**Hand-over after the visit: cordless cleaner for flat pool floors**

The customer sells to owners of small private pools who won't have a cable in the water and won't pay for a wall-climber. They want a battery robot that vacuums a flat floor by itself. It belongs in the middle of the price range, so cost matters, but it has to look good on a shop shelf. They plan on 40,000 a year.

What it must do:
- Clean a floor of up to 100 m² on one charge, running for 110 minutes.
- Turn back at walls unaided. The owner must be able to alter its course to suit the pool, with wet hands and no tools.
- Hold 2 litres of leaves or 2 kg of wet sand, and keep back grains down to 0.2 mm.
- Sink by itself and land the right way up.
- Work 3 m down, IP68 for everything electrical.
- Stop by itself when it is out of the water.

Handling:
- No more than 4.5 kg dry.
- At rest it fits a shelf box of 450 x 330 x 240 mm inside.
- It is lifted out by hand or with a pole hook. The pull can reach 120 N. Water must run out on the way up while the dirt stays in.
- Emptying needs no tools.

Surroundings:
- Chlorinated or lightly salted water, and long hours in the sun on the pool's edge.
- Children swim in these pools. With the cleaner assembled, the child finger probes of IEC 61032 must not reach any turning blade.

Given: the customer already stocks a charger, 12.6 V and 1.8 A, with a 5.5 x 2.5 mm barrel plug. The robot must charge from it.

Processes and suppliers are open.

The designer's answer:

**What moves it**

The pump has to throw water out somewhere, so I first ask whether that water can also do the driving. I estimate 115 l/min from one small axial pump. Through a 42 mm nozzle (13.9 cm²) that averages 1.4 m/s. The steep cone ahead of the lip makes the jet contract further, to about 1.7 m/s, so the thrust is 1.92 kg/s x 1.7, or a little over 3.2 N. I expect about 18 m/min from it, to be tested.

The alternative is driven wheels with the pump blowing upward. The robot weighs only about 3.7 N in water, and the jet would press it down with another 3.2 N. At a friction of 0.3 on slick tile that gives 6.9 x 0.3 = 2.1 N of grip. A jet turned up by 30° still pushes forward with 3.2 x cos 30° = 2.8 N, and it needs no geared drive. The wheels therefore run free.

For reversing, one pump with a diverter would need an actuator in the jet. I use two pumps back to back on one axis 109 mm above the floor, and run one at a time. The second motor costs 223 g, which the mass limit allows. The idle nozzle must be shut, or its 13.9 cm² would feed the running pump beside 35 cm² of floor inlets. A PP flap hinged near the lower rim does this: the jet opens it to 60°, and suction shuts it. Open, it is a ramp that turns the jet upward by about 30° and so presses the robot down with 1.6 N.

The flap sits in a fluted collar that turns 40° each way in steps of 10°. At full turn the sideways push is 3.2 x sin 30° x sin 40° = 1.0 N at the robot's end, which should bend the course while the tray is nearly empty. That is the owner's adjustment.

**Air above, dirt below**

Motors, battery and board share one sealed pod that displaces about 1.3 litres, or 12.5 N of lift. A dirt basket on top with the pod below would put the lift under the load, and the robot would capsize. So the dirt lies in a tray at the bottom, with a filter over it and the pod above that.

Water enters through two inlets of 80 x 22 mm, 10 mm above the floor. About 86 l/min should come this way, at 0.4 m/s, enough to lift coarse sand; the rest leaks in elsewhere. The inlets' lips stand 18.8 mm above the tray's inside, so a litre of wet sand stays below them. Between floor and mesh there are 42 mm: 300 x 208 x 42 is 2.6 litres on the flat part alone. Silicone flaps on the inlets hold the dirt when the pump stops. A V of soft blades beside each inlet sweeps dirt into its lane in either direction.

The filter is a 180 µm nylon mesh with a moulded PP frame. At 1 kPa of suction I expect it to bow by about 1 mm, and its long ribs then bear on the pod. Three fields of 13 slots drain the tray, screened by the same mesh and closed from below by flaps. Two lie in the flat floor. Alone they would leave up to a litre in the tray as it hangs by the handle, so the third lies in a pocket under the ramp at the other end, where that water gathers.

Two plates of 316, 180 x 58 x 2 mm, lie low in the tray. They weigh 0.33 kg, or 2.9 N in water. Without them only 0.8 N would be left to sink the robot.

**Keeping 3 m of water out**

At 3 m the pressure is 30 kPa. On the pod's floor, 164 x 82 mm and 3 mm thick, the stress is about 0.5 x 0.03 x (82/3)² = 11 MPa, comfortable for PC-ABS, which yields at about 55. I take the V0 grade because of the lithium cells. The lid closes on a 3 mm silicone cord in a groove 2.3 mm deep, a squeeze of 23%. Depth pushes the lid on. The reverse case is the leak test at 30 kPa from inside: 171 x 89 mm x 0.03 = 457 N, or 38 N on each of 12 screws.

Only the two motor shafts turn through the wall, each in two sprung FKM lip seals. The switch is a lever whose magnet works a reed inside. A linear Hall sensor feels two magnets in one wheel through the wall; when they stop passing, the board swaps pumps. Two stainless screws, sealed with washers, tell it whether there is water.

**Power**

The charger fixes three cells in series. One pump draws 26 W, and 110 minutes take 48 Wh. A single string holds 29 Wh and stops after 67 minutes, so I buy a 3S2P pack of 58 Wh. The blocking diode ends the charge at 12.35 V, which leaves 53 Wh.

The motors are bought: brushless, 12 V, 3,000 rpm, direct drive. Propeller and seals need about 0.05 N m; the motor gives 0.06 steadily and 0.15 at peak. Each loses 11 W for half the time. An aluminium angle spreads that mean of 5.5 W over 47 cm² of wetted wall, at 0.3 W/K, so its face runs 18 K over the pool.

**Body and lifting**

At 40,000 a year every plastic piece is injection moulded, which allows slides in the shell, tray and latches. Most are ASA, for sun and chlorine. Shell and dome have 2.5 mm walls; two 5 mm holes in the crown and one of 4 mm in each fin let air out. Screws and pins are 316. Flat mesh, silicone and foam are die-cut, and the brackets are stamped.

The robot hangs from one end, so the handle's legs slope at 40°, roughly along the pull. Its bow is a welded tube of 14 x 19 mm with 2 mm walls. At 120 N in the middle of a 90 mm span it sees 2,700 N mm, about 7 MPa; ASA yields at about 40. The opening is 27 mm high and 76 mm wide, 70 at the feet, enough for a hook or three fingers.

Two broad latches carry the tray. Each hooks onto a sill sloped 10°, square to the line from the latch's pivot, so the tray's weight doesn't open it.

**Wiring, assembly and service**

All wiring stays in the pod, so none crosses the joint that the owner opens. The leads are long enough to plug in with the lid lying beside the pod.

The axle pins are pressed into the bare tray against an anvil; flaps, ballast, brushes and filter follow. The pod is built, closed and leak-tested before propellers and ducts go on. Dome and pod are screwed to the shell, and the collars snap in. The upper half then goes onto the tray and the latches are pinned. A latch pin driven further inward drops out, so a latch can be replaced.

**Check against the brief**

- 110 minutes: not shown yet. A new pack has 53 Wh against an estimated 48, the board not counted, so the draw must be measured. A pack that has lost a tenth of its capacity has nothing in hand; it needs cells of at least 3 Ah instead of 2.6.
- 100 m²: to be tested. 0.16 m x 18 m/min x 110 min is 317 m², about three passes. A 20 mm strip between the inlets relies on overlap.
- Turning at walls: to be tested. With the nose on a vertical wall, the flap there first opens only about 5° at the handle end and 19° at the other, until the jet pushes the robot off. Only one wheel is sensed.
- Course by hand: nine positions, set without tools. How far they bend the course is to be tested, as 1.0 N only just overcomes the sideways grip of the wheels at a friction of 0.3. With 2 kg of wet sand aboard, 10 N more in water, the grip at that end is about 2.5 N and the course stays straight. That is a miss: an axle that steers, or a stronger sideways push, has to be worked out before release.
- 2 litres or 2 kg: met. 0.2 mm grains: met at 180 µm.
- Sinking and landing on its wheels: to be tested. I estimate the buoyancy only 9 mm above the centre of mass.
- 3 m, IP68: designed for; each pod is leak-tested. The seals' life is to be tested.
- Stop out of water: provided by the probes, to be tested.
- Mass: 4.0 kg estimated, met.
- Size: 394 x 298 x 218 mm at rest, met.
- Handle, 120 N: met in the bow by the sum above; the whole path to the tray is to be tested.
- Draining: to be tested. There are 33 cm² of slots before the mesh. Hung by its handle the robot tilts by about 45°, and up to about a litre lies beyond the slots in the flat floor; the third field drains it. With a third of the mesh open and a mean head of 35 mm, 10.9 cm² x 0.6 x 0.33 x 0.8 m/s is 0.17 l/s, so that litre takes about 6 s. Sand or leaves on the mesh slow it, and some 50 ml stay behind the floor's ribs. Any leak past the third flap takes suction from the inlets, which is to be measured too.
- Emptying without tools: met, two latches.
- Sun and chlorine: ASA is chosen for it; the latches are PC-ABS and the nozzle flaps PP, which stand sun less well. Ageing to be tested, in lightly salted water too, for which screws, pins and ballast are 316. How hot the pack gets in the sun isn't shown; it must be measured against the cells' limit, commonly 60 °C.
- Child's finger: met when assembled, as the outlet guard's openings are 5.4 mm, against 5.6 for the thinnest probe, and the filter bars the way from below. The mould has to hold that 0.2 mm. With the tray off, the intake fins guard the propellers. The pumps stop out of water, but that is no help when someone rinses the upper half in the pool with the switch on. A dozen fins on each duct would leave gaps of about 8 to 12 mm, which admit a small finger, so each has 22, 12° apart, with gaps of 5.2 mm at most. They leave about 14 cm² of intake, 2 cm² less than a dozen would; what this costs in flow has to be measured.
- Charger: met, with a matching sealed socket under a tethered cap.
- Cost: not costed. The second motor is the price of having no wheel drive. Parts and moulds have to be priced before tooling starts.
- Looks on the shelf: for the customer to judge on a sample; no answer yet.

design.py (build123d, millimetres) builds the pieces and their assembly, and ends with product, the parts list, where each made piece names the folder of its shop programs. Its other words: bodies: what moves as one, the first standing still; joins: how the copies of a body hold; joints: a tree, each at 0 in the pose drawn; after: joints that move first; holds_by: the pair that keeps a setting, or hand, or load; stops: copies that meet at the end of a range; followers: pushed along until they touch; rolls: how it runs on the floor; cables: drawn only; order: each copy with the way it comes from, and how far; show: about six seconds of the product at work; comes_out: pulls right out; along: threaded on before the wire is fixed; limbs: a latch, tab or flap that bends as part of its piece; carries: the load of its use; yearly: how many are made in a year; spec: the ratings, loads, sizes and flows of such a product; drives: what moves each axis; tools: tool points with their payload. Part 1 of 3:

FILE: design.py
"""Cordless pool cleaner: a sealed pod with two jet pumps hangs in a car-shaped shell, which is latched onto a wheeled debris tray."""

import math
from bisect import bisect
from functools import cache

from build123d import *


# ---- Main sizes. The handle end is +x.
wall = 2.5
seam_z = 62  # shell on tray
deck_z = 152  # dome on shell
half_base, axle_z = 136, 60
well_y, well_r, well_flare = 111, 62, 0.5  # wheel well: its back wall, its radius there, radius gained per mm outward
pump_x, pump_z = 7, 109  # middle of the pump axis; sizes that end in _s run along it from there
tap_s, pilot_s, clear_s, boss_s = 2.9, 2.3, 3.3, 6.6  # small thread-forming screw, its holes and boss
tap_l, pilot_l, clear_l, boss_l = 3.5, 2.8, 3.9, 7.6  # large one

# ---- Side panel: a strip of a leaning cylinder, bonded into a recess of the shell's fin
panel_r, panel_lean, panel_x, panel_y, panel_z = 210, 36, 8, 105, 143
panel_t, panel_recess, panel_gap, panel_tape = 1.2, 1.0, 0.4, 0.1
panel_top = [(-65, 156), (-44, 165), (-16, 172), (17, 174), (46, 169), (67, 162), (83, 153)]
panel_foot = [(78, 136), (58, 140), (33, 145), (7, 146), (-16, 142), (-32, 142), (-50, 148), (-65, 153)]


def flank(x, z):
    """The point (y, z) of the panel's cylinder at x and z."""
    lean = math.radians(panel_lean)
    return panel_y - (z - panel_z) * math.tan(lean) - (panel_r - math.sqrt(panel_r**2 - (x - panel_x) ** 2)) / math.cos(lean), z


# ---- Shell: half sections. x, half width at the seam, then (y, z) of each line of the skin, then the crown's height.
#    x   sill  shoulder    step foot   step top    valley out  valley in   crease           ridge            ridge foot  crown
shell_rows = [
    (-197, 122, (115, 62), (88, 62), (70, 62), (62, 62), (32, 62), (23, 62), (16, 62), (8, 62), 62),
    (-191, 121, (115, 77), (88, 74), (69, 71), (61, 69), (33, 69), (25, 69), (17, 69), (9, 69), 69),
    (-183, 120, (115, 90), (90, 89), (71, 86), (62, 72), (42, 72), (34, 77), (24, 78), (12, 78), 78),
    (-170, 120, (115, 102), (92, 103), (76, 102), (66, 77), (56, 78), (48, 93), (36, 95), (18, 96), 96),
    (-155, 120, (116, 111), (93, 112), (81, 111), (73, 93), (66, 94), (60, 114), (45, 116), (24, 117), 117),
    (-136, 121, (117, 118), (95, 119), (86, 119), (79, 111), (74, 113), (66, 131), (52, 133), (30, 134), 134),
    (-118, 123, (120, 122), (96, 123), (89, 124), (84, 124), (79, 126), (70, 141), (58, 142), (38, 143), 143),
    (-100, 126, (123, 124), (97, 126), (94, 130), (88, 131), (82, 134), (72, 147), (64, 148), (50, 149), 149),
    (-82, 129, (126, 124), (101, 128), (98, 135), (92, 137), (86, 141), (78, 151), (71, 152), (62, 152), 152),
    (-66, 130, (127, 123), (107, 128), (104, 136), (99, 138), (93, 142), flank(-66, 150), flank(-66, 163), (68, 152), 152),
    (-50, 131, (128, 120), (114, 126), (111, 134), (107, 136), (102, 139), flank(-50, 144), flank(-50, 171), (70, 152), 152),
    (-32, 131, (129, 116), (120, 123), (118, 130), (113, 132), (109, 134), flank(-32, 139), flank(-32, 176), (71, 152), 152),
    (-12, 131, (129, 113), (122, 121), (119, 126), (115, 129), (111, 133), flank(-12, 139), flank(-12, 179), (72, 152), 152),
    (10, 131, (129, 112), (122, 120), (119, 124), (114, 129), (109, 136), flank(10, 143), flank(10, 180), (72, 152), 152),
    (34, 131, (129, 111), (122, 118), (118, 122), (113, 127), (108, 134), flank(34, 142), flank(34, 178), (72, 152), 152),
    (58, 126, (124, 106), (118, 114), (114, 119), (110, 124), (105, 130), flank(58, 136), flank(58, 173), (71, 152), 152),
    (82, 119, (117, 106), (111, 114), (107, 119), (103, 123), (100, 127), flank(82, 132), flank(82, 162), (69, 152), 152),
    (102, 119, (116, 112), (104, 120), (100, 129), (94, 131), (89, 133), (85, 138), (74, 152), (62, 152), 152),
    (122, 119, (116, 117), (100, 120), (95, 127), (90, 128), (86, 129), (82, 133), (73, 144), (48, 147), 147),
    (144, 119, (116, 115), (97, 116), (92, 120), (86, 119), (82, 119), (78, 122), (70, 133), (40, 138), 138),
    (166, 120, (115, 104), (93, 105), (85, 105), (77, 93), (71, 92), (67, 98), (61, 114), (30, 119), 119),
    (183, 120, (115, 90), (90, 89), (74, 86), (66, 73), (54, 73), (49, 77), (42, 86), (20, 88), 88),
    (191, 121, (115, 77), (88, 74), (70, 71), (62, 69), (42, 69), (35, 69), (26, 71), (12, 72), 72),
    (197, 122, (115, 62), (88, 62), (70, 62), (62, 62), (36, 62), (28, 62), (18, 62), (8, 62), 62),
]
shell_blends = (16, 3, 3, 5, 5, 2.5, 5, 3)  # length of the blend on each line
shell_setback = (16, 13, 5, 3, 2, 0.5, 0, 0, 0, 0)  # each line ends so far short of nose and tail
hump_r, hump_root_r, hump_s, hump_root_s = 42.5, 41.5, 157, 80
socket_r, socket_s, socket_hole_r = 40.3, 154, 31.1
deck_window = (130, 72, 8)  # length, width, corner
dome_boss_tops = {-34: 177.5, 50: 179.5}  # x: how far up the boss is cored
dome_screws = [(x, y) for x in dome_boss_tops for y in (-51, 51)]
# The skirt hangs from the skin to the seam: it walls the suction chamber in and holds the filter down all round
skirt_half = [(-190, 0), (-190, 30), (-188, 61), (-184, 86), (-176, 106.4), (-68, 106.4), (-28, 124.2), (28, 124.2), (68, 106.4), (176, 106.4), (184, 86), (188, 61), (190, 30), (190, 0)]
skirt_corners, skirt_t, skirt_top = (4, 5, 6, 7, 8, 9), 1.2, 140
fin_vent_z, fin_vent_y, fin_vent_d = 166, 72, 4  # lets the air out of each fin
sill_z, sill_y, recess_y, recess_w = 73.3, 129.2, 125.5, 66  # finger recess behind each latch
sill_mid, sill_lean, sill_lead = 129.7, 10, 30  # the sill lies square to the line from the latch's pivot, so the tray's weight doesn't open the latch

# ---- Dome: a roof with two creases, trimmed by a leaning band
#    x   sill  shoulder   step       crease     crown
dome_rows = [
    (-104, 84, (72, 148), (48, 148), (28, 148), 148),
    (-90, 84, (72, 151), (48, 154), (30, 156), 156),
    (-78, 84, (72, 155), (48, 161), (32, 166), 166),
    (-60, 84, (71, 162), (50, 173), (36, 183), 181),
    (-42, 84, (70, 167), (51, 178), (38, 193), 191),
    (-20, 84, (70, 171), (52, 182), (40, 200), 199),
    (0, 84, (70, 173), (52, 184), (40, 202), 203),
    (28, 84, (70, 173), (52, 184), (40, 201), 203),
    (60, 84, (70, 171), (54, 182), (40, 197), 199),
    (85, 84, (70, 170), (58, 181), (44, 190), 191),
    (105, 84, (70, 163), (58, 173), (44, 178), 179),
    (124, 84, (70, 148), (58, 148), (44, 148), 148),
]
dome_blends = (3, 3, 2)
dome_gap = 0.1
dome_foot = [(-86, 0), (-85, 28), (-80, 44), (-69, 58), (-50, 65), (-15, 68), (40, 68), (89, 65), (106, 56), (112, 28), (113, 0)]
dome_head = [(-54, 0), (-53, 26), (-50, 38), (-43, 48), (-30, 54), (-5, 58), (40, 58), (88, 56), (101, 48), (106, 25), (107, 0)]
dome_head_z = 212
gate_rib_x, dome_web_l, dome_web_t = -81, 20, 2.5
eye_x, eye_z, eye_r, eye_hole_r, eye_w = -40, 198.3, 7, 4.2, 8
eye_foot_z, eye_slope, eye_blend = 191.5, 22, 3
dome_vents, dome_vent_d = [(8, 20), (18, 12)], 5  # in the crown, behind the cap: the air is out within ten seconds
lamp_at, lamp_d, lamp_top = (20, -19), 4, 202.5
lever_x, lever_pad_z, lever_pad_d, lever_bush, lever_stem_d, lever_turn = 46, 201, 30, 10, 8, 90

# ---- Handle: two equal halves, welded, with a nut in each foot
handle_x, handle_z, handle_rise = 94, 171, 40  # middle of the feet, slope of the legs
handle_y, handle_len, handle_bend, handle_w, handle_t, handle_wall, handle_tongue = 45, 34, 15, 14, 19, 2, 24
handle_flare, handle_flare_l = 3, 8
handle_nut = (3.2, 5.2, 7.2)  # from the foot, pocket length, pocket width

# ---- Tray
tray_half = [(-197, 0), (-197, 30), (-195, 62), (-191, 88), (-182, 111), (-74, 111), (-64, 130), (-32, 130.9), (10, 131), (34, 130.4), (58, 126), (68, 123), (74, 111), (182, 111), (191, 88), (195, 62), (197, 30), (197, 0)]
tray_corners = (4, 5, 6, 11, 12, 13)
floor_z, floor_t, ledge_z, ramp_x, ramp_z = 14, 3.2, 53, 150, 33
ledge_w, tub_t = 3.7, 3.2  # the filter's ledge, the wall below it
floor_ribs_x, floor_ribs_y, floor_rib_h = (-60, 60), (-96, 96), 8
axle_boss_d, axle_boss_y, floor_boss_h = 12, 126.5, 9.5
gussets, gusset_t, gusset_r, gusset_knee, gusset_y = 8, 2.4, 42, 25, 113.5  # a star of ribs round each axle boss: 100 N on a wheel gives 12 MPa
beam_h, beam_knee = 12, 70  # a beam across the floor joins each pair of stars
gate_z = floor_z + floor_t - floor_boss_h
inlet_x, inlet_y, inlet_l, inlet_w, inlet_foot, inlet_top = 35, 50, 80, 22, 10, 36
drain_slots, drain_pitch, drain_w, screen_l, screen_w = 13, 6, 4.2, 84, 25
end_drain_x, end_drain_z, end_pocket_l, end_pocket_w = -174, 31, 43, 92  # the third drain, in a pocket under the ramp: there the water gathers as the tray hangs by the handle
valve_l, valve_w, valve_t, valve_screw_x, valve_screw_y, valve_lift = 88, 35, 1.5, 16.5, 30, 60  # silicone flap
bar_l, bar_w, bar_spacer_d, bar_gap = 76, 8, 5.2, 1.2  # the spacers squeeze the flap by a fifth
# Each brush is a V beside the outer end of its inlet: whichever way the robot runs, it sweeps into the lane and bars nothing
brush_y, brush_arm, brush_angle, brush_t, brush_screws = 96.5, 38, 36, 3, [(0, 9), (-12, 18), (12, 18)]
brush_blades, brush_pitch, brush_blade, brush_press = 7, 5.4, (4, 1.1), 0.5  # on each arm; the floor bends them by brush_press
brush_spacer_d, brush_gap = 6, 2.4  # the spacers squeeze the strip by a fifth
ballast_x, ballast_l, ballast_w, ballast_t, ballast_screw_y, ballast_hole = 102, 180, 58, 2, 55, 3.6  # without the plates the robot would barely sink
mesh_t, frame_t, frame_inset, frame_leg, mesh_inset, frame_rim = 0.5, 2, 3.2, 2.2, 1.5, 7  # mesh and rim are measured from the shell's skirt
frame_ribs_x, frame_ribs_y, frame_rib_t, frame_rib_h, frame_grip_l = (-140, -84, -28, 28, 84, 140), (-38, 38), 2.4, 8, 150  # 1 kPa of suction bows it by about 1
frame_z, frame_play = seam_z - frame_t, 0.5  # play under the pod, so that the shell closes on its rim

# ---- Latch, (x, z) on its crowned face; one piece serves both sides
latch_y, latch_back, latch_r, latch_leg, latch_foot = 143, 132, 235, 31.5, 31
latch_half, latch_half_radii = [(latch_leg, latch_foot), (latch_leg, 61), (51.5, 64.5), (41.5, 117.5)], (3, 4, 3, 9)
slot_half, slot_half_radii = [(35, 76), (31, 106)], (9, 8)
latch_pad = (43, 25, 0.8)  # width, height, rise
pivot_y, pivot_z, pivot_d, pivot_l, pivot_seat, latch_open = 135.5, 40, 3, 16, 2.97, 30
lug_x, lug_w, lug_root, lug_nose, lug_hole = 21, 5, 126.3, 3.4, 3.2  # the pins turn freely in the tray's lugs
knuckle_h, fork_t, fork_h = 8, 2.2, 43  # the pin's seats: a block outside each lug, a rib inside it
tie_h, latch_rim = 24, 2.8  # ribs that carry the leg's walls on to the slot's rim
hanger_x, hanger_w, tongue_tip, tongue_barb, tongue_t, tongue_catch, tongue_top = 14, 11, 6, 4, 2.8, 0.8, 76.3
tongue_return = 50  # slope of the barb's back: it lets go at 7 to 15 N on the slot and locks only beyond a friction of 0.8

# ---- Wheel, z outward from its seam
wheel_y, wheel_r, wheel_half, wheel_edge_r, wheel_face_r, wheel_wall = 132, 60, 17, 57.6, 56, 3.2
tread_blocks, tread_depth = 10, 1.1
hub_in, hub_out, axle_d, axle_play, axle_tail_d, axle_tail = -5, 8.5, 8, 0.2, 6, 13
dish_r = 26  # room for the tray's gussets
insert_r, insert_z, insert_t, spokes = 49.5, 11.5, 2.5, 5
window_r, window_side_r, window_side_x, window_side_y, window_corner = 43.5, 64, 62.5, 41.5, 4
hook_z, hook_w, hook_t, hook_barb = 1.5, 7, 1.6, 0.6
magnet_r, magnet_angle, magnet_d, magnet_h = 43, 36, 15, 10  # two, which balance each other
wheel_phase = (39, 51)  # front, rear

# ---- Nozzle, z outward from the floor of its socket
collar_r, collar_mouth_r, collar_len, flutes, collar_turn, collar_step = 39.5, 38, 28, 18, 40, 10
spigot_r, spigot_bore_r, spigot_end, web_z, seat_z = 30.8, 28.8, -13, 13, 22
catch_z, catch_w, catch_barb, key_w, key_r = -3.05, 9, 0.8, 4, 33.5
detent_r, detent_depth, detent_groove = 1.8, 0.6, 0.8  # its flanks rise at 48 degrees
detent_at = socket_hole_r + detent_depth - detent_r
flap_r, flap_t, flap_ridge, flap_open, lip_y, lip_r = 34.6, 2.2, 6, 60, -58, 37.5
flap_rib_x, flap_rib_y, flap_rib_l = 29.5, -2.5, 27
hinge_v, hinge_z, hinge_d, hinge_hole, hinge_l, hinge_end = -26, 24.5, 2, 1.98, 12, 26
knuckle_l, knuckle_d, cheek_x, cheek_r, cheek_play = 5.5, 5, 19, 3.2, 0.4  # each pin sits 7 deep in a cheek of the collar
throat_z, flap_stop_x, flap_stop_y = -5.5, 6, -24.5  # narrowest of the bore; two ribs that stop the tip of the flap's tail

# ---- Pod and pumps
pod_wall, pod_l, pod_w, pod_corner, pod_floor, pod_top = 3, 164, 82, 6, 74, 134  # inside
flange_l, flange_w, flange_t = 194, 112, 4
groove_w, groove_depth, groove_land, cord_d = 4, 2.3, 1.5, 3
lid_screws = [(x, y) for x in (-72, -24, 24, 72) for y in (-51.5, 51.5)] + [(x, y) for x in (-92.5, 92.5) for y in (-20, 20)]
pod_ears = [(x, y) for x in (-48, 48) for y in (-63, 63)]
lid_l, lid_w, lid_top = 126, 68, 163
tower_d, tower_top, neck_d, neck_top = 27, 197, 20, 212
test_x, test_d, test_z, lamp_seat_z = -44, 5, 172, 188
motor_s, motor_d, motor_l, motor_pilot, motor_pilot_l, motor_holes = 78.5, 36, 46, 10, 5, 25  # motor_s: its face
shaft_d, shaft_end_d, shaft_flat, washer_t = 5, 4, 3.5, 0.8
# Each motor sits on an aluminium angle, which spreads its 5.5 W (11 W half of the time) over 47 cm2 of wetted wall: 0.3 W/K, 18 K over the pool
bracket_t, bracket_w, bracket_top, bracket_foot, bracket_screws = 2.5, 52, 19, 42, [(y, -24) for y in (-22, 22)]
sink_d, sink_hole = 6.7, 3.4  # countersink for ISO 10642 M3
cradle_t, cradle_h, cradle_stay = 2.3, 32, 16  # the pack's end walls and their buttresses
seal_d, seal_w, seal_z = 12, 4, 6
prop_z, prop_hub, prop_hub_d, prop_d, prop_blades, prop_pitch, blade_t = 27, 14, 12, 50, 4, 32, 1.8
duct_s, duct_len, duct_r, guard_z, duct_screws = 98, 49, 26, 35, [(y, z) for y in (-33, 33) for z in (-16, 16)]
guard_hub_r, guard_rings, guard_ring_t = 6.6, (12.8, 19.8), 1.6  # openings of 5.4 stop the child's finger probes of IEC 61032
guard_top, guard_spokes = guard_z + 5, 5
jet_r, jet_wall, jet_lip = 21, 2, 1  # behind the guard the duct narrows to the nozzle that speeds up the jet
fin_angles = range(-84, 37, 12)  # on each side, from the level; gaps of 5.2 at most stop the same probes
probes = [(-60, -31.5), (-60, 31.5)]
hall_at = (68, -37.8)
cell_d, cell_l, cell_pitch, sleeve, pad_l, pad_w, pad_t = 18, 65, 18.4, 0.5, 52, 8, 3
pack_h = cell_pitch + cell_d + 2 * sleeve
board_l, board_w, board_t, board_z, vh_pitch = 114, 56, 1.6, 152, 3.96
board_screws = [(x, y) for x in (-52, 52) for y in (-23, 23)]
plugs = {"Motor plug": (11.8, 8.5, 16), "Pack plug": (11.8, 8.5, 16), "Charge plug": (7.4, 5.8, 10), "Probe plug": (7.4, 5.8, 10), "Sensor plug": (5.8, 9.9, 10)}
plug_at = {"J1": (-40, -12), "J2": (40, -12), "J3": (40, 20), "J4": (-pump_x, -22), "J5": (-40, 20), "J6": (51, -11)}  # along the pump axis, across
SOLDER_TAG_HOLE = 3.2  # screw hole
SOLDER_TAG_RING = 5.5  # ring's outside diameter
SOLDER_TAG_T = 0.3  # sheet thickness
SOLDER_TAG_BEND = 4.5  # from the screw to the bend
SOLDER_TAG_TAIL = 7.5  # from the bend to the tail's end
SOLDER_TAG_WIDE = 3  # tail width
SOLDER_TAG_EYE = 1.4  # wire eye
SOLDER_TAG_ANGLE = 0  # the tail's rise from flat

# ---- Port cap and switch lever
cap_z, cap_d, cap_t, cap_skirt, cap_tab, cap_tab_r, cap_hole, cap_notches = 204.5, 35, 6, 7.5, 19, 5.5, 18, 19
cap_dish_r, cap_dish = 14, 0.9
lever_len, lever_h, lever_lift, lever_stem = 22, 7.2, 1.6, 18
arm_r, arm_z, arm_angle, arm_magnet_d, arm_magnet_h = 14, 164.5, -30, 10, 2
stop_r, stop_lug_w, stop_rib_t = 12.4, 4, 3
cap_grip = 0.55  # by which the skirt's land and ribs are smaller than the neck's radius
ring_d, ring_cord, ring_gap = 8, 1.5, 1.2  # O-ring 8 x 1.5, the lever's friction

ALONG_X = Plane.YZ  # a piece's z runs along +x
END_TURNS = (180, 0)  # front, rear


def slope(degrees):
    return math.tan(math.radians(degrees))


def sill(y):
    return sill_z + (y - sill_mid) * slope(sill_lean)


def turned(*profile):
    """A body of revolution about z through the points (radius, z)."""
    with BuildPart() as body:
        with BuildSketch(Plane.XZ):
            Polygon(*profile, align=None)
        revolve(axis=Axis.Z)
    return body.part


def post(d, z0, z1, draft=0.75):
    """A round post, d across at z0, that narrows toward z1."""
    return turned((0, z0), (d / 2, z0), (d / 2 - abs(z1 - z0) * slope(draft), z1), (0, z1))


def bore(d, mouth, end, lead=0.4, draft=0.6):
    """A cored hole, d across at its end, with a lead-in at its mouth."""
    way, r = math.copysign(lead, end - mouth), d / 2 + (abs(end - mouth) - lead) * slope(draft)
    return turned((0, mouth), (r + lead, mouth), (r, mouth + way), (d / 2, end), (0, end))


def pilot(d, mouth, end):
    """The hole for a thread-forming screw, d across at its mouth."""
    return bore(d - 2 * abs(end - mouth) * slope(0.55), mouth, end, draft=0.55)


def block(length, width, corner, z0, z1, draft=1.0):
    """A block with round corners, of these sizes at z0, that narrows toward z1."""
    with BuildPart() as body:
        for z, less in ((z0, 0), (z1, abs(z1 - z0) * slope(draft))):
            with BuildSketch(Plane.XY.offset(z)):
                RectangleRounded(length - 2 * less, width - 2 * less, corner - less) if corner else Rectangle(length - 2 * less, width - 2 * less)
        loft(ruled=True)
    return body.part


def eased(knots, values, at):
    """The value at this place on a smooth curve through the given ones that never overshoots them."""
    steps = [b - a for a, b in zip(knots, knots[1:])]
    rates = [(b - a) / h for a, b, h in zip(values, values[1:], steps)]
    slopes = [rates[0], *(2 * p * q / (p + q) if p * q > 0 else 0 for p, q in zip(rates, rates[1:])), rates[-1]]
    k = min(max(bisect(knots, at) - 1, 0), len(steps) - 1)
    t, h = (at - knots[k]) / steps[k], steps[k]
    return (1 + 2 * t) * (1 - t) ** 2 * values[k] + t * (1 - t) ** 2 * h * slopes[k] + t * t * (3 - 2 * t) * values[k + 1] + t * t * (t - 1) * h * slopes[k + 1]


def ribs(rows, base, setback, count):
    """Half sections at even steps along the lines of a skin."""
    lines = [[(r[0], r[1], base) for r in rows], *([(r[0], *r[k]) for r in rows] for k in range(2, len(rows[0]) - 1)), [(r[0], 0, r[-1]) for r in rows]]
    lines = [[Vector(x - back * (x / rows[-1][0]) ** 5, y, z) for x, y, z in line] for line, back in zip(lines, setback)]
    run = [0]
    for k in range(1, len(rows)):
        run.append(run[-1] + sum((line[k] - line[k - 1]).length for line in lines) / len(lines))
    return [[Vector(*(eased(run, [tuple(p)[a] for p in line], run[-1] * i / (count - 1)) for a in range(3))) for line in lines] for i in range(count)]


def inner_ribs(net, depth, base):
    """The same sections, moved inward square to the skin; their ends reach below the base."""
    inner = []
    for i, rib in enumerate(net):
        before, after, row = net[max(i - 1, 0)], net[min(i + 1, len(net) - 1)], []
        for k, p in enumerate(rib):
            along = after[k] - before[k]
            if k == 0:
                inward = Vector(along.Y, -along.X, 0).normalized()
            elif k == len(rib) - 1:
                inward = Vector(along.Z, 0, -along.X).normalized()
            else:
                a, b = (along.cross(leg).normalized() for leg in (p - rib[k - 1], rib[k + 1] - p))
                inward = (a + b) / max(1 + a.dot(b), 0.12)
            q = p + inward * depth
            row.append(Vector(q.X, q.Y, base - depth) if k == 0 or i in (0, len(net) - 1) else q)
        inner.append(row)
    return inner


def rib_wire(rib, blends):
    """One section from sill to sill: straight flanks, a blend on each line and a crowned middle."""
    points = [*rib[:-1], *(Vector(p.X, -p.Y, p.Z) for p in rib[-2::-1])]
    edges, start = [], points[0]
    for k, blend in enumerate((*blends, *blends[::-1]), 1):
        p = points[k]
        a, b = (p + (q - p) * 0.42 * math.tanh(blend / (0.42 * (q - p).length)) for q in (points[k - 1], points[k + 1]))
        middle = (start + a) / 2
        edges += [Edge.make_bezier(start, rib[-1] * 2 - middle if k == len(blends) + 1 else middle, a), Edge.make_bezier(a, p, b)]
        start = b
    return Wire([*edges, Edge.make_bezier(start, (start + points[-1]) / 2, points[-1])])


def hull(rows, base, blends, setback, depth, count):
    """A solid lofted through rows, flat below; with depth, the room inside a wall of that thickness."""
    net = ribs(rows, base, setback, count)
    roof = Shell.make_loft([rib_wire(rib, blends) for rib in (inner_ribs(net, depth, base) if depth else net)])
    rim = [e for e in roof.edges() if all(abs((e @ t).Z - base + depth) < 1e-3 for t in (0, 0.3, 0.5, 1))]
    return Solid(Shell([*roof.faces(), Face(Wire(rim))])).fix()


def moved_in(ring, inset):
    """The points of a clockwise outline, each moved in by inset."""
    moved = []
    for k, p in enumerate(ring):
        a, b = (leg.cross(Vector(0, 0, 1)).normalized() for leg in (p - ring[k - 1], ring[(k + 1) % len(ring)] - p))
        moved.append(p + (a + b) * inset / (1 + a.dot(b)))
    return moved


def plan(half, corners, inset, z):
    """A plan outline, symmetric about y = 0: splines through the points of one half, broken at its corners, and moved in by inset."""
    ring = [Vector(x, y, z) for x, y in half] + [Vector(x, -y, z) for x, y in half[-2:0:-1]]
    moved = moved_in(ring, inset)
    breaks = [*corners, *(len(ring) - k for k in corners[::-1])]
    runs = [(moved * 2)[a : b + 1] for a, b in zip(breaks, [*breaks[1:], breaks[0] + len(ring)])]
    return Wire([Edge.make_spline(run) if len(run) > 2 else Edge.make_line(*run) for run in runs])


# ---------------------------------------------------------------- shell
@cache
def skin(depth=0):
    return hull(shell_rows, seam_z, shell_blends, shell_setback, depth, 49)


def ends():
    """Places on the pump axis whose z points outward and whose y points up: front, rear."""
    return [Pos(pump_x, 0, pump_z) * Rot(0, 0, turn) * ALONG_X.location for turn in END_TURNS]


def axles():
    """Places on the axles at y = 0 whose z points outward: front near, front far, rear near, rear far."""
    return [Pos(x, 0, axle_z) * Rot(-90 * side, 0, 0) for x in (-half_base, half_base) for side in (-1, 1)]


def well(grow=0, reach=150):
    back = well_y - grow
    return turned((0, back), (well_r + grow * (1 - well_flare), back), (well_r + grow + (reach - well_y) * well_flare, reach), (0, reach))


def panel_cylinder(depth):
    """The cylinder that lies depth under the fin's outer face."""
    lean = math.radians(panel_lean)
    up, out = Vector(0, -math.sin(lean), math.cos(lean)), Vector(0, math.cos(lean), math.sin(lean))
    return Solid.make_cylinder(panel_r - depth, 160, Plane(Vector(panel_x, panel_y, panel_z) - out * panel_r - up * 80, x_dir=-out, z_dir=up))


def panel_outline(shrink):
    points = moved_in([Vector(p) for p in panel_top + panel_foot], shrink)
    top, foot = points[: len(panel_top)], points[len(panel_top) :]
    with BuildSketch(Plane.XZ.offset(-60)) as outline:
        with BuildLine():
            Spline(*top)
            Line(top[-1], foot[0])
            Spline(*foot)
            Line(foot[-1], top[0])
        make_face()
        fillet(outline.vertices().group_by(Axis.X)[-1] + outline.vertices().group_by(Axis.X)[-2], 3 - shrink)
    return outline.sketch


def panel_slab(outline, inner, outer=None):
    """What lies between two depths under the fin's face, within an outline."""
    with BuildPart() as slab:
        extrude(outline, amount=100, dir=(0, 1, 0))
        add(panel_cylinder(inner), mode=Mode.SUBTRACT)
        if outer is not None:
            add(panel_cylinder(outer), mode=Mode.INTERSECT)
    return slab.part


def skirt_plan(inset, z):
    return plan(skirt_half, skirt_corners, inset, z)


def skirt():
    """The shell's inner wall, before the skin trims it."""
    faces = [(z, skirt_t / 2 + (z - seam_z) * slope(0.55)) for z in (seam_z, skirt_top)]
    with BuildPart() as ring:
        for side, mode in ((-1, Mode.ADD), (1, Mode.SUBTRACT)):
            add(Solid.make_loft([skirt_plan(side * half, z) for z, half in faces], ruled=True), mode=mode)
    return ring.part


def fin_vent():
    """Cored from the side through the far fin; the side panel covers its outer end."""
    return Pos(panel_x, 0, fin_vent_z) * Rot(-90, 0, 0) * post(fin_vent_d, fin_vent_y, panel_y, -0.6)


def socket_hole():
    """The hole in a socket's floor: detent notches above, the stop key's sector below."""
    key_angle = collar_turn + math.degrees(math.asin(key_w / 2 / socket_hole_r))
    with BuildPart() as hole:
        with BuildSketch(Plane.XY.offset(socket_s - 5)):
            Circle(key_r + 0.5)
            Polygon((0, 0), (-50 * slope(key_angle), -50), (50 * slope(key_angle), -50), align=None, mode=Mode.INTERSECT)
            Circle(socket_hole_r)
            with PolarLocations(detent_at, 2 * collar_turn // collar_step + 1, 90 - collar_turn, 2 * collar_turn, endpoint=True):
                Circle(detent_r + 0.12)
        extrude(amount=6)
    return hole.part


def socket_backing():
    """Floor and trough of a socket seen from inside: round below, rising with draft above."""
    r, reach = socket_r + wall + 0.4, 60
    with BuildPart() as backing:
        with BuildSketch(Plane((0, 0, socket_s - 2.75), x_dir=(1, 0, 0), z_dir=(0, slope(0.6), 1))):
            with BuildLine():
                ThreePointArc((-r, -1), (0, -r), (r, -1))
                Polyline((r, -1), (r + 1.5, reach), (-r - 1.5, reach), (-r, -1))
            make_face()
        extrude(amount=reach)
    return backing.part


@cache
def make_shell():
    with BuildPart() as room:
        add(skin(wall))
        with Locations(*ends()):
            add(turned((0, hump_root_s), (hump_root_r - wall, hump_root_s), (hump_r - wall, socket_s - 1), (0, socket_s - 1)))
            add(socket_backing(), mode=Mode.SUBTRACT)
        with Locations((0, recess_y + 10, 0), (0, -recess_y - 10, 0)):
            add(block(recess_w + 2 * wall, 20 + 2 * wall, 3 + wall, sill_z - 1.7 - wall, 135, -0.6), mode=Mode.SUBTRACT)
        add(skirt(), mode=Mode.SUBTRACT)
    with BuildPart() as shell:
        add(skin())
        with Locations(*ends()):
            add(turned((0, hump_root_s), (hump_root_r, hump_root_s), (hump_r, hump_s - 0.8), (hump_r - 0.8, hump_s), (0, hump_s)))
            add(turned((0, socket_s), (socket_r, socket_s), (socket_r + 0.6, socket_s + 55), (0, socket_s + 55)), mode=Mode.SUBTRACT)
        add(room.part, mode=Mode.SUBTRACT)
        with Locations(*ends()):
            add(socket_hole(), mode=Mode.SUBTRACT)
        with Locations(*axles()):
            add(well(), mode=Mode.SUBTRACT)
        # Finger recesses, each with a lead-in to its sill and a groove behind it for the latch's barb
        for side in (-1, 1):
            with BuildPart(mode=Mode.SUBTRACT):
                with Locations((0, side * (recess_y + 10), 0)):
                    add(block(recess_w, 20, 3, sill_z - 1.5, 135, -0.6))
                split(bisect_by=Plane((0, side * sill_mid, sill_z), z_dir=(0, -side * slope(sill_lean), 1)), keep=Keep.TOP)
            with Locations((0, side * (recess_y + 0.2 + sill_y) / 2, sill_z)):
                Box(2 * tongue_tip + 4, sill_y - recess_y - 0.2, 3.4, mode=Mode.SUBTRACT)
            with Locations(Location((0, side * sill_mid, sill_z), (-side * sill_lead, 0, 0)) * Pos(0, side * 1, 1)):
                Box(2 * tongue_tip + 2, 4, 2, mode=Mode.SUBTRACT)
        for hollow in (panel_slab(panel_outline(0), panel_recess), fin_vent()):
            add([hollow, mirror(hollow, Plane.XZ, mode=Mode.PRIVATE)], mode=Mode.SUBTRACT)
        # Deck: window for the pod's lid, holes for the dome's screws, bosses for the pod
        with Locations((pump_x, 0, 0)):
            add(block(*deck_window, deck_z - 4, deck_z + 2, -1), mode=Mode.SUBTRACT)
            with Locations(*pod_ears):
                add(post(boss_l + 0.4, deck_z - 1.5, pod_top + pod_wall))
                add(pilot(pilot_l, pod_top + pod_wall, deck_z - wall), mode=Mode.SUBTRACT)
        with Locations(*((x, y, deck_z) for x, y in dome_screws)):
            Cylinder(clear_l / 2, 8, mode=Mode.SUBTRACT)
    return shell.part


@cache
def make_side_panel_far():
    with BuildPart() as panel:
        add(panel_slab(panel_outline(panel_gap), panel_recess - panel_tape, panel_recess - panel_tape - panel_t))
    return panel.part


def make_side_panel_near():
    return mirror(make_side_panel_far(), Plane.XZ)


# ---------------------------------------------------------------- dome and handle
def handle_plane():
    """Origin between the handle's feet; x across the robot, y up the legs."""
    rise = math.radians(handle_rise)
    return Plane((handle_x, 0, handle_z), x_dir=(0, -1, 0), z_dir=(-math.sin(rise), 0, math.cos(rise)))


def handle_feet():
    """Places on the feet whose z points up the legs."""
    return [handle_plane().location * Pos(x, 0, 0) * Rot(-90, 0, 0) for x in (-handle_y, handle_y)]


def roof_loft(depth):
    return hull(dome_rows, dome_rows[0][-1], dome_blends, (0,) * 5, depth, 25)


@cache
def dome_body(depth=0):
    with BuildPart() as body:
        add(roof_loft(depth))
        add(Solid.make_loft([plan(dome_foot, (7,), depth * 1.1, deck_z + dome_gap - 0.2 * depth), plan(dome_head, (7,), depth * 1.1, dome_head_z)], ruled=True), mode=Mode.INTERSECT)
        with Locations(handle_plane().location * Pos(0, 30 - depth, 0)):
            Box(200, 60, 200, mode=Mode.SUBTRACT)  # flat stern, the handle's seat
    return body.part


def handle_screw_slots():
    """Upright slots that pass the handle's slanted screws."""
    rise = math.radians(handle_rise)
    with BuildPart() as slots:
        with Locations(*((handle_x - wall / 2 * math.cos(rise), y, 0) for y in (-handle_y, handle_y))):
            add(block(4.4 * math.sin(rise) + wall * math.cos(rise), 4.4, 1.5, handle_z - 9, handle_z + 9, -1))
    return slots.part


@cache
def make_dome():
    bush_z = lever_pad_z - lever_bush
    with BuildPart() as dome:
        add(dome_body())
        with BuildSketch(Plane.XZ):  # cord eye
            with BuildLine():
                ThreePointArc((eye_x - eye_r, eye_z), (eye_x, eye_z + eye_r), (eye_x + eye_r, eye_z))
                Polyline((eye_x + eye_r, eye_z), (eye_x + eye_r + 0.6, eye_z - 13), (eye_x - eye_r - 0.6, eye_z - 13), (eye_x - eye_r, eye_z))
            make_face()
        eye = extrude(amount=eye_w, both=True, mode=Mode.PRIVATE)
        add(eye & Pos(eye_x, 0, 0) * block(30, eye_w + 0.6, 0, eye_z - 14, eye_z + 8, 2))
        with Locations(Location((eye_x, 0, eye_foot_z), (0, -eye_slope, 0))):  # blend at its foot
            add(block(2 * eye_r + 4 * eye_blend, eye_w + 3 * eye_blend, 6.5, -1.5, 1.5, 55))
        with Locations(lamp_at):
            add(post(lamp_d + 5, lamp_top - 4, lamp_top + 0.4, 10))
        add(dome_body(wall), mode=Mode.SUBTRACT)
        with Locations((eye_x - 1, 0, 0)):  # cored under the eye
            add(block(2 * eye_r - 4, eye_w - 3.6, 1, eye_z - 14, eye_z - eye_hole_r - 1.8), mode=Mode.SUBTRACT)
        with Locations(Location((eye_x, 0, eye_z), (90, 0, 0))):
            Cylinder(eye_hole_r, eye_w + 2 * eye_blend, mode=Mode.SUBTRACT)
        with Locations((lever_x, 0, 0)):
            add(turned((0, lever_pad_z - wall), (lever_pad_d / 2 - 1, lever_pad_z - wall), (lever_pad_d / 2 - 0.9, lever_pad_z - wall + 0.6), (lever_pad_d / 2 - 1.5, lever_pad_z + 0.8), (0, lever_pad_z + 0.8)))
            add(post(lever_stem_d + 5, lever_pad_z - 1, bush_z))
            add(post(lever_pad_d - 5, lever_pad_z + 5, lever_pad_z, 10), mode=Mode.SUBTRACT)
            add(bore(lever_stem_d + 0.25 - 2 * lever_bush * slope(0.6), lever_pad_z, bush_z), mode=Mode.SUBTRACT)
            for turn, side in ((0, 1), (lever_turn, -1)):  # ribs on the bush, the magnet arm's stops
                with Locations(Rot(0, 0, arm_angle + turn) * Pos(side * (stop_lug_w + stop_rib_t) / 2, (stop_r + 4) / 2, 0)):
                    add(block(stop_rib_t, stop_r - 4, 0, bush_z + 0.3, lever_pad_z - 0.5, -0.6))
        add(bore(neck_d + 0.8, tower_top, neck_top), mode=Mode.SUBTRACT)
        with Locations(lamp_at):
            add(bore(lamp_d + 0.5, lamp_top + 2, lamp_top - 6), mode=Mode.SUBTRACT)
        with Locations(*dome_vents):
            add(bore(dome_vent_d, neck_top, tower_top), mode=Mode.SUBTRACT)
        with BuildPart():  # screw bosses
            with Locations(*dome_screws):
                add(post(boss_l + 0.2, dome_head_z, deck_z, 0.55))
            add(roof_loft(wall / 2), mode=Mode.INTERSECT)
            for x, y in dome_screws:
                with Locations((x, y, 0)):
                    add(pilot(pilot_l, deck_z, dome_boss_tops[x]), mode=Mode.SUBTRACT)
        with BuildPart():  # rib that takes the gate
            with Locations((gate_rib_x, 0, 0)):
                add(block(7, 3, 0, deck_z + 18, deck_z, 0.6))
            add(dome_body(wall / 2), mode=Mode.INTERSECT)
        with BuildPart():  # a web ties each boss to the side wall
            with Locations(*((x, y + math.copysign(dome_web_l / 2 + 2, y), 0) for x, y in dome_screws)):
                add(block(dome_web_t, dome_web_l, 0, dome_head_z, deck_z + 1, 0.55))
            add(dome_body(wall / 2), mode=Mode.INTERSECT)
        add(handle_screw_slots(), mode=Mode.SUBTRACT)
    return dome.part


def handle_bar(depth):
    """Half of the handle's bow, or with depth the room inside it."""
    w, t = handle_w / 2 - depth, handle_t / 2 - depth
    with BuildPart() as bar:
        with BuildLine() as path:
            FilletPolyline((-handle_y, depth * 1.6), (-handle_y, handle_len), (handle_y, handle_len), (handle_y, depth * 1.6), radius=handle_bend)
        with BuildSketch(Plane((-handle_y, depth * 1.6, 0), x_dir=(1, 0, 0), z_dir=(0, -1, 0))) as section:
            Polygon((-w, 0), (w, 0), (w - t * slope(5), t), (-w + t * slope(5), t), align=None)
            fillet(section.vertices().group_by(Axis.Y)[-1], 4 - depth)
        sweep(path=path.line)
    return bar.part


@cache
def make_handle_half():
    start, length, width = handle_nut
    with BuildPart() as half:
        add(handle_bar(0))
        for side in (-1, 1):  # each leg flares inward at its foot
            for y, shift in ((0, handle_flare), (handle_flare_l, 0)):
                with BuildSketch(Plane((side * (handle_y - shift), y, 0), x_dir=(1, 0, 0), z_dir=(0, -1, 0))) as flare:
                    Trapezoid(handle_w - 0.4, handle_t / 2 - 0.2, 85, align=(Align.CENTER, Align.MIN))
                    fillet(flare.vertices().group_by(Axis.Y)[-1], 4)
            loft(ruled=True)
        add(handle_bar(handle_wall), mode=Mode.SUBTRACT)
        for x in (-handle_y, handle_y):  # nut pocket and screw way
            with Locations((x, start + length + 1, 0)):
                add(block(handle_w - 3, 2, 0, handle_t / 2 - 1.5, 0, 0.6))
            with Locations((x - width / 2 - 0.9, start + length / 2, 0), (x + width / 2 + 0.9, start + length / 2, 0)):
                add(block(1.8, length + 1, 0, handle_t / 2 - 2.5, 0, 0.6))
            with Locations(Location((x, 5, 0), (90, 0, 0))):
                Cylinder(2.15, 12, mode=Mode.SUBTRACT)
        split(bisect_by=Plane((0, 0, 0), z_dir=(0, 1, -slope(0.55))))  # draft on the feet
        for side in (-1, 1):  # tongues that locate the other half
            with Locations((handle_tongue / 2 + 2, handle_len + side * (handle_w / 2 - handle_wall - 0.8), 0)):
                add(block(handle_tongue, 1.2, 0, 0, -1.5))
                with Locations((0, side * 0.3, 0)):
                    add(block(handle_tongue + 0.5, 2.2, 0, handle_t / 2 - handle_wall - 0.1, 0))
    return half.part


# ---------------------------------------------------------------- tray
def tray_plan(inset, z):
    return plan(tray_half, tray_corners, inset, z)


def tray_body(steps, lift):
    """The tub through (inset, z) steps, with a ramp under each end."""
    low = floor_z + lift
    with BuildPart() as body:
        for a, b in zip(steps, steps[1:]):
            if a[1] != b[1]:
                add(Solid.make_loft([tray_plan(*a), tray_plan(*b)], ruled=True))
        rise = (ramp_z - floor_z) / (tray_half[-1][0] - 4 - ramp_x)
        with BuildSketch(Plane.XZ):
            for end in (-1, 1):
                Polygon(*[(end * (ramp_x - 10), low - 10 * rise), (end * (ramp_x + 60), low - 10 * rise), (end * (ramp_x + 60), low + 60 * rise)][::end], align=None)
        extrude(amount=150, both=True, mode=Mode.SUBTRACT)
    return body.part


def valve_places():
    """Seats of the silicone flaps, each with z toward the flap and x toward its screws: two inlets, two drains in the floor, one under the ramp."""
    inlets = [Rot(0, 0, turn) * Pos(inlet_x, -inlet_y, inlet_top) for turn in END_TURNS]
    drains = [Rot(0, 0, turn) * Pos(inlet_x, inlet_y, floor_z) * Rot(180, 0, 0) for turn in END_TURNS]
    return [*inlets, *drains, Pos(end_drain_x, 0, end_drain_z) * Rot(180, 0, 0)]


def valve_screws():
    return [Pos(valve_screw_x, y, 0) for y in (-valve_screw_y, valve_screw_y)]


def end_pocket(grow=0, lift=0):
    """Room for the third drain's flap under the ramp, cored from below; with grow and lift, the outside of its walls."""
    middle = end_drain_x + valve_screw_x + 6.5 - end_pocket_l / 2
    return Pos(middle, 0, 0) * block(end_pocket_l + 2 * grow, end_pocket_w + 2 * grow, 3 + grow, end_drain_z + lift, floor_z - 4, -0.6)


def brush_places():
    """The tip of each brush's V, with z toward the floor and y outward."""
    return [Rot(0, 0, turn) * Pos(inlet_x, -brush_y, floor_z) * Rot(180, 0, 0) for turn in END_TURNS]


def gusset_star():
    """Ribs that spread an axle boss's moment over the wall, about the axle's z."""
    root = well_y - 5
    with BuildPart() as star:
        with PolarLocations(0, gussets // 2, 0, 180):
            add(block(2 * gusset_r + 2, gusset_t, 0, root, axle_boss_y, 0.6))
        add(turned((0, root), (gusset_r, root), (gusset_r - 2, gusset_y), (gusset_knee, gusset_y), (axle_boss_d / 2 - 0.5, axle_boss_y - 0.6), (0, axle_boss_y - 0.6)), mode=Mode.INTERSECT)
    return star.part


def axle_beam():
    """A rib across the floor that rises to the ledge behind each wheel."""
    foot, reach = floor_z + floor_t - 1, well_y - 5
    half = [(reach, foot), (reach, ledge_z - 1), (reach - 3, ledge_z - 1), (beam_knee, foot + 1 + beam_h)]
    with BuildPart() as beam:
        with BuildSketch(Plane.YZ):
            Polygon(*half, *((-y, z) for y, z in half[::-1]), align=None)
        extrude(amount=gusset_t, both=True)
        add(block(gusset_t, 2 * well_y, 0, foot, ledge_z, 0.6), mode=Mode.INTERSECT)
    return beam.part


def liner():
    """The tray's wall behind a wheel, with the flange that closes the shell's arch."""
    with BuildPart() as arch:
        add(well(wall + 0.5, 134))
        add(well(), mode=Mode.SUBTRACT)
    return arch.part


@cache
def make_tray(drilled=True):
    inside_z = floor_z + floor_t
    with BuildPart() as liners:
        with Locations(*axles()):
            add(liner())
        for side in (-1, 1):  # draft on the liners' inner faces
            with Locations(Location((0, side * (well_y - wall), seam_z), (-side * 0.6, 0, 0)) * Pos(0, -side * 5, 30)):
                Box(500, 10, 100, mode=Mode.SUBTRACT)
        split(bisect_by=Plane.XY.offset(seam_z), keep=Keep.TOP)
        add(skin(wall + 0.6), mode=Mode.INTERSECT)
    with BuildPart() as tray:
        add(tray_body([(0, seam_z), (0.3, ledge_z - 1), (3, ledge_z - 5), (3.8, floor_z + 3), (6.8, floor_z)], 0))
        with BuildPart():
            with Locations(*axles()):
                add(gusset_star())
            with Locations((0, 0, ledge_z + 47)):
                Box(400, 2 * well_y - 2, 100, mode=Mode.SUBTRACT)
        with BuildPart(mode=Mode.SUBTRACT):
            add(tray_body([(wall, seam_z), (wall + 0.3, ledge_z), (wall + ledge_w, ledge_z), (3.8 + tub_t, inside_z + 1.5), (5.3 + tub_t, inside_z)], floor_t))
            add(end_pocket(wall, floor_t), mode=Mode.SUBTRACT)
        add(end_pocket(), mode=Mode.SUBTRACT)
        add(liners.part)
        with Locations(*axles()):
            add(post(axle_boss_d + 0.4, well_y - 1.5, axle_boss_y))
            add(bore(axle_tail_d - 0.1, axle_boss_y, axle_boss_y - axle_tail - 1, draft=0), mode=Mode.SUBTRACT)
        with Locations((-half_base, 0, 0), (half_base, 0, 0)):
            add(axle_beam())
        with Locations(*(Rot(0, 0, turn) * Pos(x, 0, 0) for turn in END_TURNS for x in (-lug_x, lug_x))):
            add(latch_lug())
            if drilled:
                with Locations(*(Location((0, pivot_y, pivot_z), (0, turn, 0)) for turn in (-90, 90))):
                    Cylinder(lug_hole / 2, lug_w + 1, mode=Mode.SUBTRACT)
        # Gate well, floor ribs, inlets, drains and screw bosses
        add(turned((0, gate_z), (5, gate_z), (13, floor_z + 1), (0, floor_z + 1)))
        add(turned((0, gate_z + floor_t), (3.7, gate_z + floor_t), (10.7, inside_z), (0, inside_z)), mode=Mode.SUBTRACT)
        with Locations(*((x, 0) for x in floor_ribs_x)):
            add(block(2, 2 * floor_ribs_y[1] + 2, 0, inside_z - 1, inside_z + floor_rib_h))
        with Locations(*((0, y) for y in floor_ribs_y)):
            add(block(2 * ramp_x, 2, 0, inside_z - 1, inside_z + floor_rib_h))
        for place in valve_places()[:2]:
            with Locations(place * Pos(0, 0, -inlet_top)):
                add(block(inlet_w + 2 * wall, inlet_l + 2 * wall, 5.5, inside_z - 1, inlet_top))
                add(block(inlet_w + 2 * wall, inlet_l + 2 * wall, 5.5, floor_z + 1, inlet_foot))
                add(block(inlet_w + 0.5, inlet_l + 0.5, 3, inlet_foot, inlet_top), mode=Mode.SUBTRACT)
                with Locations(*valve_screws()):
                    add(post(boss_s + 1.4, inside_z - 1, inlet_top))
                    add(pilot(pilot_s, inlet_top, inside_z), mode=Mode.SUBTRACT)
        with Locations(*valve_places()[2:]):
            with GridLocations(0, drain_pitch, 1, drain_slots):
                Box(inlet_w - 2, drain_w, 2 * floor_t + 2, mode=Mode.SUBTRACT)
            with Locations(*valve_screws()):
                add(post(boss_s, -1, -floor_boss_h))
                add(pilot(pilot_s, 0, -7.5), mode=Mode.SUBTRACT)
        with Locations(*(place * Pos(*hole) * Rot(180, 0, 0) for place in brush_places() for hole in brush_screws)):
            add([post(boss_s, 1, floor_boss_h), post(brush_spacer_d, 1, -brush_gap)])
            add(pilot(pilot_s, -brush_gap, 7.5), mode=Mode.SUBTRACT)
        with Locations(*((x, y, inside_z) for x in (-ballast_x, ballast_x) for y in (-ballast_screw_y, ballast_screw_y))):
            add(post(boss_s, -1, -floor_boss_h))
            add(pilot(pilot_s, 0, -8.1), mode=Mode.SUBTRACT)
    return tray.part


def latch_lug():
    """One lug of the far latch; the notch under the pivot takes the latch's lower wall, and its back is the stop."""
    turn, nose = math.radians(latch_open), pivot_y + lug_nose
    stop_y = pivot_y + (latch_back - pivot_y) * math.cos(turn) + (latch_foot - pivot_z) * math.sin(turn)
    with BuildPart() as lug:
        with BuildSketch(Plane.YZ) as side:
            Polygon((lug_root, latch_foot - 3), (stop_y, latch_foot - 2), (stop_y, pivot_z - lug_nose - 0.3), (nose, pivot_z - lug_nose), (nose, pivot_z + lug_nose - 0.3), (lug_root, pivot_z + 6), align=None)
            fillet(side.vertices().group_by(Axis.X)[-1], lug_nose - 0.4)
        extrude(amount=lug_w, both=True)
        with Locations(Location((0, 0, pivot_z), (-90, 0, 0))):
            add(block(lug_w + 0.2, 50, 0, lug_root, latch_y, 0.6), mode=Mode.INTERSECT)
    return lug.part


def latch_face(half, radii, y, inset=0):
    """A symmetric outline on the latch at this y, with a radius at each corner."""
    points = [*half, *((-x, z) for x, z in half[::-1])]
    with BuildSketch(Plane.XZ.offset(-y)) as face:
        Polygon(*points, align=None)
        for corner, radius in zip(points, (*radii, *radii[::-1])):
            fillet(face.vertices().sort_by_distance(corner)[0], radius)
        if inset:
            offset(amount=-inset)
    return face.sketch


def latch_crown(depth):
    """The upright cylinder that lies depth under the latch's face."""
    return Pos(0, latch_y - latch_r, 0) * Solid.make_cylinder(latch_r - depth, 130)


def pivot_places():
    """Places on the far latch's pivot whose z points outward along it."""
    return [Location((0, pivot_y, pivot_z), (0, turn, 0)) for turn in (-90, 90)]


def pivot_bore():
    return bore(pivot_seat, latch_leg, latch_leg - pivot_l - 1, 0.5, 0)

@cache
def make_latch():
    deep, slot_z = latch_y - latch_back, slot_half[0][1]
    on_face = lambda x, z: Location((x, 0, z), (-90, 0, 0))
    with BuildPart() as latch:
        extrude(latch_face(latch_half, latch_half_radii, latch_back), amount=-deep - 1, taper=2)
        with BuildPart(mode=Mode.SUBTRACT):
            extrude(latch_face(latch_half, latch_half_radii, latch_back, 2.2), amount=-deep, taper=0.8)
            add(latch_crown(wall), mode=Mode.INTERSECT)
        extrude(latch_face(slot_half, slot_half_radii, latch_y - 1, -latch_rim), amount=deep - 1, taper=1)
        # Seats for the pivot pins on both sides of each lug, and ribs that lead their load to the slot's rim
        inner, outer = lug_x - lug_w / 2 - 0.4, lug_x + lug_w / 2 + 0.4
        for side in (-1, 1):
            with Locations(on_face(side * (inner - fork_t / 2), latch_foot + 1 + fork_h / 2)):
                add(block(fork_t + 0.1, fork_h, 0, latch_y - 1, latch_back, 0.6))
            with Locations(on_face(side * (outer + latch_leg - 1) / 2, pivot_z)):
                add(block(latch_leg - 1 - outer, knuckle_h, 0, latch_y - 1, latch_back, 0.6))
            with Locations(on_face(side * (latch_leg - 1.7), slot_z + 4 - tie_h / 2)):
                add(block(fork_t + 0.1, tie_h, 0, latch_y - 1, latch_back, 0.6))
        add(latch_crown(0), mode=Mode.INTERSECT)
        chamfer(latch.faces().sort_by(SortBy.AREA)[-1].outer_wire().edges(), 1)
        with BuildPart():  # raised pad on the leg
            with Locations(on_face(0, latch_foot + 1.4 + latch_pad[1] / 2)):
                add(block(*latch_pad[:2], 1.5, latch_y - 1.5, latch_y + 1.5, 10))
            add(latch_crown(-latch_pad[2]), mode=Mode.INTERSECT)
        # Two hangers carry the tray on the shell's sill; a tongue on one of them clicks behind it
        tip, under, barb = recess_y + 0.6, tongue_top - tongue_t, sill(sill_y) - tongue_catch
        with Locations(on_face(0, (barb + tongue_top) / 2)):
            add(block(2 * hanger_x, tongue_top - barb + 0.3, 0, latch_y - 2, latch_back, 0.6))
        for start, end in ((-hanger_x - hanger_w, -hanger_x), (tongue_tip + 1.4, hanger_x + hanger_w)):
            with Locations(on_face((start + end) / 2, (barb + tongue_top) / 2)):
                add(block(end - start + 0.4, tongue_top - barb + 0.1, 0, latch_y - 2, tip, 0.6))
        with BuildSketch(Plane.YZ):
            Polygon((recess_y, barb - 1), (latch_back, barb - 1), (latch_back, sill(latch_back)), (recess_y, sill(recess_y)), align=None)
        extrude(amount=hanger_x + hanger_w + 1, both=True, mode=Mode.SUBTRACT)
        with BuildSketch(Plane.YZ.offset(tongue_tip)):
            Polygon((tip, under + 0.1), (latch_back - 1.4, under + 0.1), (latch_back - 1.4, tongue_top - 0.1), (tip, tongue_top - 0.2), align=None)
        extrude(amount=-tongue_tip - hanger_x - 1)
        heel = sill_y - 0.05 - tongue_catch / slope(tongue_return)
        with BuildSketch(Plane.YZ.offset(tongue_tip)):
            Polygon((tip, under + 0.1), (heel - 0.3, barb), (heel, barb), (heel + (under + 0.1 - barb) / slope(tongue_return), under + 0.1), align=None)
        extrude(amount=-tongue_barb)
        extrude(latch_face(slot_half, slot_half_radii, latch_y, -0.1), amount=deep + 0.5, taper=1, mode=Mode.SUBTRACT)
        with Locations(*pivot_places()):  # a pin that is driven on inward drops out, which frees the latch
            add(pivot_bore(), mode=Mode.SUBTRACT)
    return latch.part


def make_valve_flap():
    with BuildPart() as flap:
        with BuildSketch():
            with Locations((valve_screw_x + 5 - valve_w / 2, 0)):
                RectangleRounded(valve_w, valve_l, 4)
            with Locations(*valve_screws()):
                Circle(bar_spacer_d / 2 + 0.1, mode=Mode.SUBTRACT)
        extrude(amount=valve_t)
    return flap.part


def make_flap_bar():
    with BuildPart() as bar:
        add(block(bar_w, bar_l, 3, 0, wall, 2))
        with GridLocations(0, 2 * valve_screw_y, 1, 2):
            add(post(bar_spacer_d, 0, -bar_gap))
            Hole(clear_s / 2)
    return bar.part


def make_drain_screen():  # the filter's mesh, which keeps the sand in as the tray drains
    with BuildPart() as screen:
        add(block(screen_w, screen_l, 2, 0, mesh_t, 0))
    return screen.part


def make_brush():
    reach, rise = Vector(brush_arm + 4, 0).rotate(Axis.Z, brush_angle).X, brush_arm * math.sin(math.radians(brush_angle))
    with BuildPart() as brush:
        with BuildSketch() as plate:
            Polygon((0, -3), (reach, reach * slope(brush_angle) - 3), (reach, rise + 3), (-reach, rise + 3), (-reach, reach * slope(brush_angle) - 3), align=None)
            fillet(plate.vertices(), 1.5)
        extrude(amount=brush_t, taper=2)
        with Locations(*(Rot(0, 0, angle) * Pos(brush_arm - brush_blade[0] / 2 - k * brush_pitch, 0, 0) for angle in (brush_angle, 180 - brush_angle) for k in range(brush_blades))):
            add(block(*brush_blade, 0, brush_t - 0.5, floor_z + brush_press))
        with Locations(*brush_screws):
            Hole(brush_spacer_d / 2 + 0.1)
    return brush.part


def make_ballast():
    with BuildPart() as plate:
        with BuildSketch():
            RectangleRounded(ballast_w, ballast_l, 6)
            with GridLocations(0, 2 * ballast_screw_y, 1, 2):
                Circle(ballast_hole / 2, mode=Mode.SUBTRACT)
        extrude(amount=ballast_t)
    return plate.part


def make_filter_mesh():  # open nylon weave of 180 micron, drawn as a plain sheet
    with BuildPart() as mesh:
        extrude(Face(skirt_plan(mesh_inset, 0)), amount=mesh_t, dir=(0, 0, 1))
    return mesh.part


@cache
def make_filter_frame():
    """The rim stands on the tray's ledge, under the shell's skirt; the long ribs are the grips, and under suction they bear on the pod."""
    foot, grip, end = ledge_z - frame_z, pod_floor - pod_wall - frame_play - frame_z, skirt_half[-1][0]
    with BuildPart() as frame:
        add(Solid.make_loft([tray_plan(frame_inset + 0.1, foot), tray_plan(frame_inset, 0), tray_plan(frame_inset + 0.05, frame_t)], ruled=True))
        add(Solid.make_loft([tray_plan(frame_inset + frame_leg - 0.1, foot), tray_plan(frame_inset + frame_leg, 0)], ruled=True), mode=Mode.SUBTRACT)
        add(Solid.make_loft([skirt_plan(frame_rim, 0), skirt_plan(frame_rim - 0.1, frame_t)], ruled=True), mode=Mode.SUBTRACT)
        with BuildPart():
            with Locations(*((0, y) for y in frame_ribs_y)):
                add(block(2 * end, frame_rib_t, 0, 0, grip))
            with BuildSketch(Plane.XZ):
                Polygon((-end, 0), (end, 0), (end, frame_rib_h - 2), (pump_x + frame_grip_l / 2, grip), (pump_x - frame_grip_l / 2, grip), (-end, frame_rib_h - 2), align=None)
            extrude(amount=end, both=True, mode=Mode.INTERSECT)
            with Locations(*((x, 0) for x in frame_ribs_x)):
                add(block(frame_rib_t, 2 * end, 0, 0, frame_rib_h))
            add(Solid.make_loft([skirt_plan(2, 0), skirt_plan(frame_rim + 1, grip + 1)], ruled=True), mode=Mode.INTERSECT)
    return frame.part


# ---------------------------------------------------------------- wheels
def tread(way, start):
    """The hollows of one half of the tread: trapezoids that open to the edge, and a slot between each two."""
    edge = wheel_half - 1.6
    with BuildPart() as hollows:
        with BuildSketch(Plane.YZ.offset(wheel_r - 8)):
            Polygon(*[(-5.5, way * 4), (5.5, way * 4), (13, way * 18), (-13, way * 18)][::way], align=None)
        trapezoid = extrude(amount=10, mode=Mode.PRIVATE)
        with BuildSketch(Plane.YZ.offset(wheel_r - 8)):
            Polygon(*[(-1.1, way * 2.5), (1.1, way * 2.5), (1.5, way * 18), (-1.5, way * 18)][::way], align=None)
        slot = extrude(amount=10, mode=Mode.PRIVATE)
        with PolarLocations(0, tread_blocks, start):
            add(trapezoid)
        with PolarLocations(0, tread_blocks, start + 180 / tread_blocks):
            add(slot)
        floor_r = wheel_edge_r - tread_depth - (wheel_r - wheel_edge_r) * 4 / edge
        add(turned((0, 0), (wheel_r - tread_depth, 0), (floor_r, way * (edge + 4)), (0, way * (edge + 4))), mode=Mode.SUBTRACT)
    return hollows.part


def window(inset):
    """A rounded triangle between two spokes."""
    with BuildSketch() as opening:
        Circle(window_r - inset)
        for side in (-1, 1):
            with Locations((window_side_x, side * window_side_y)):
                Circle(window_side_r - inset, mode=Mode.INTERSECT)
        fillet([corner for corner in opening.vertices() if corner.X < window_r - inset - 1], window_corner - inset)
    return opening.sketch


@cache
def make_wheel_inner():
    h, bore_r = wheel_half, (axle_d + axle_play) / 2
    with BuildPart() as wheel:
        add(turned((wheel_r, 0), (wheel_edge_r, 1.6 - h), (wheel_face_r, -h), (dish_r, -h), (7, hub_in), (bore_r + 0.45, hub_in), (bore_r + 0.05, hub_in + 0.4), (bore_r, 0), (bore_r + 0.1, hub_out - 0.4), (bore_r + 0.5, hub_out), (6.7, hub_out), (6.9, hub_in + wheel_wall),
                   (8, hub_in + wheel_wall), (dish_r + 1, wheel_wall - h), (54.6, wheel_wall - h), (56.8, 0), (56.9, 1.5), (58.1, 1.5), (58.3, 0)))
        add(tread(-1, 0), mode=Mode.SUBTRACT)
        with PolarLocations(32, spokes, magnet_angle / 2):  # ribs
            add(block(47, 2, 0, 1 - h, -2))
        add(turned((0, -h), (dish_r, -h), (7, hub_in), (0, hub_in)), mode=Mode.SUBTRACT)
        with PolarLocations(magnet_r, 2, magnet_angle):  # pockets in which the magnets are potted
            add(post(magnet_d + 3.8, 1 - h, wheel_wall + magnet_h + 1 - h))
            add(bore(magnet_d + 0.1, wheel_wall + magnet_h + 1 - h, wheel_wall - h), mode=Mode.SUBTRACT)
    return wheel.part


@cache
def make_wheel_outer():
    h, seat = wheel_half, insert_r + 0.4
    with BuildPart() as wheel:
        add(turned((wheel_r, 0), (wheel_edge_r, h - 1.6), (wheel_face_r, h), (seat + 0.8, h), (seat + 0.1, h - 0.7), (seat, insert_z), (8, insert_z), (8.1, insert_z - 3), (seat, insert_z - 3), (seat + 0.1, hook_z),
                   (seat + 1.8, hook_z), (seat + 2.1, h - wheel_wall), (54.6, h - wheel_wall), (56.8, 1.6), (58.2, 1.6), (58.4, 0)))
        add(tread(1, 180 / tread_blocks), mode=Mode.SUBTRACT)
        with BuildSketch(Plane.XY.offset(insert_z - 3.5)):
            with PolarLocations(0, spokes):
                add(window(1.8))
        extrude(amount=4, mode=Mode.SUBTRACT)
        with BuildSketch(Plane.XY.offset(insert_z - 3.5)):  # slots for the insert's hooks
            with PolarLocations(seat - 1, spokes, 180 / spokes):
                Rectangle(4.4, hook_w + 0.6)
            Circle(seat, mode=Mode.INTERSECT)
        extrude(amount=4, mode=Mode.SUBTRACT)
    return wheel.part
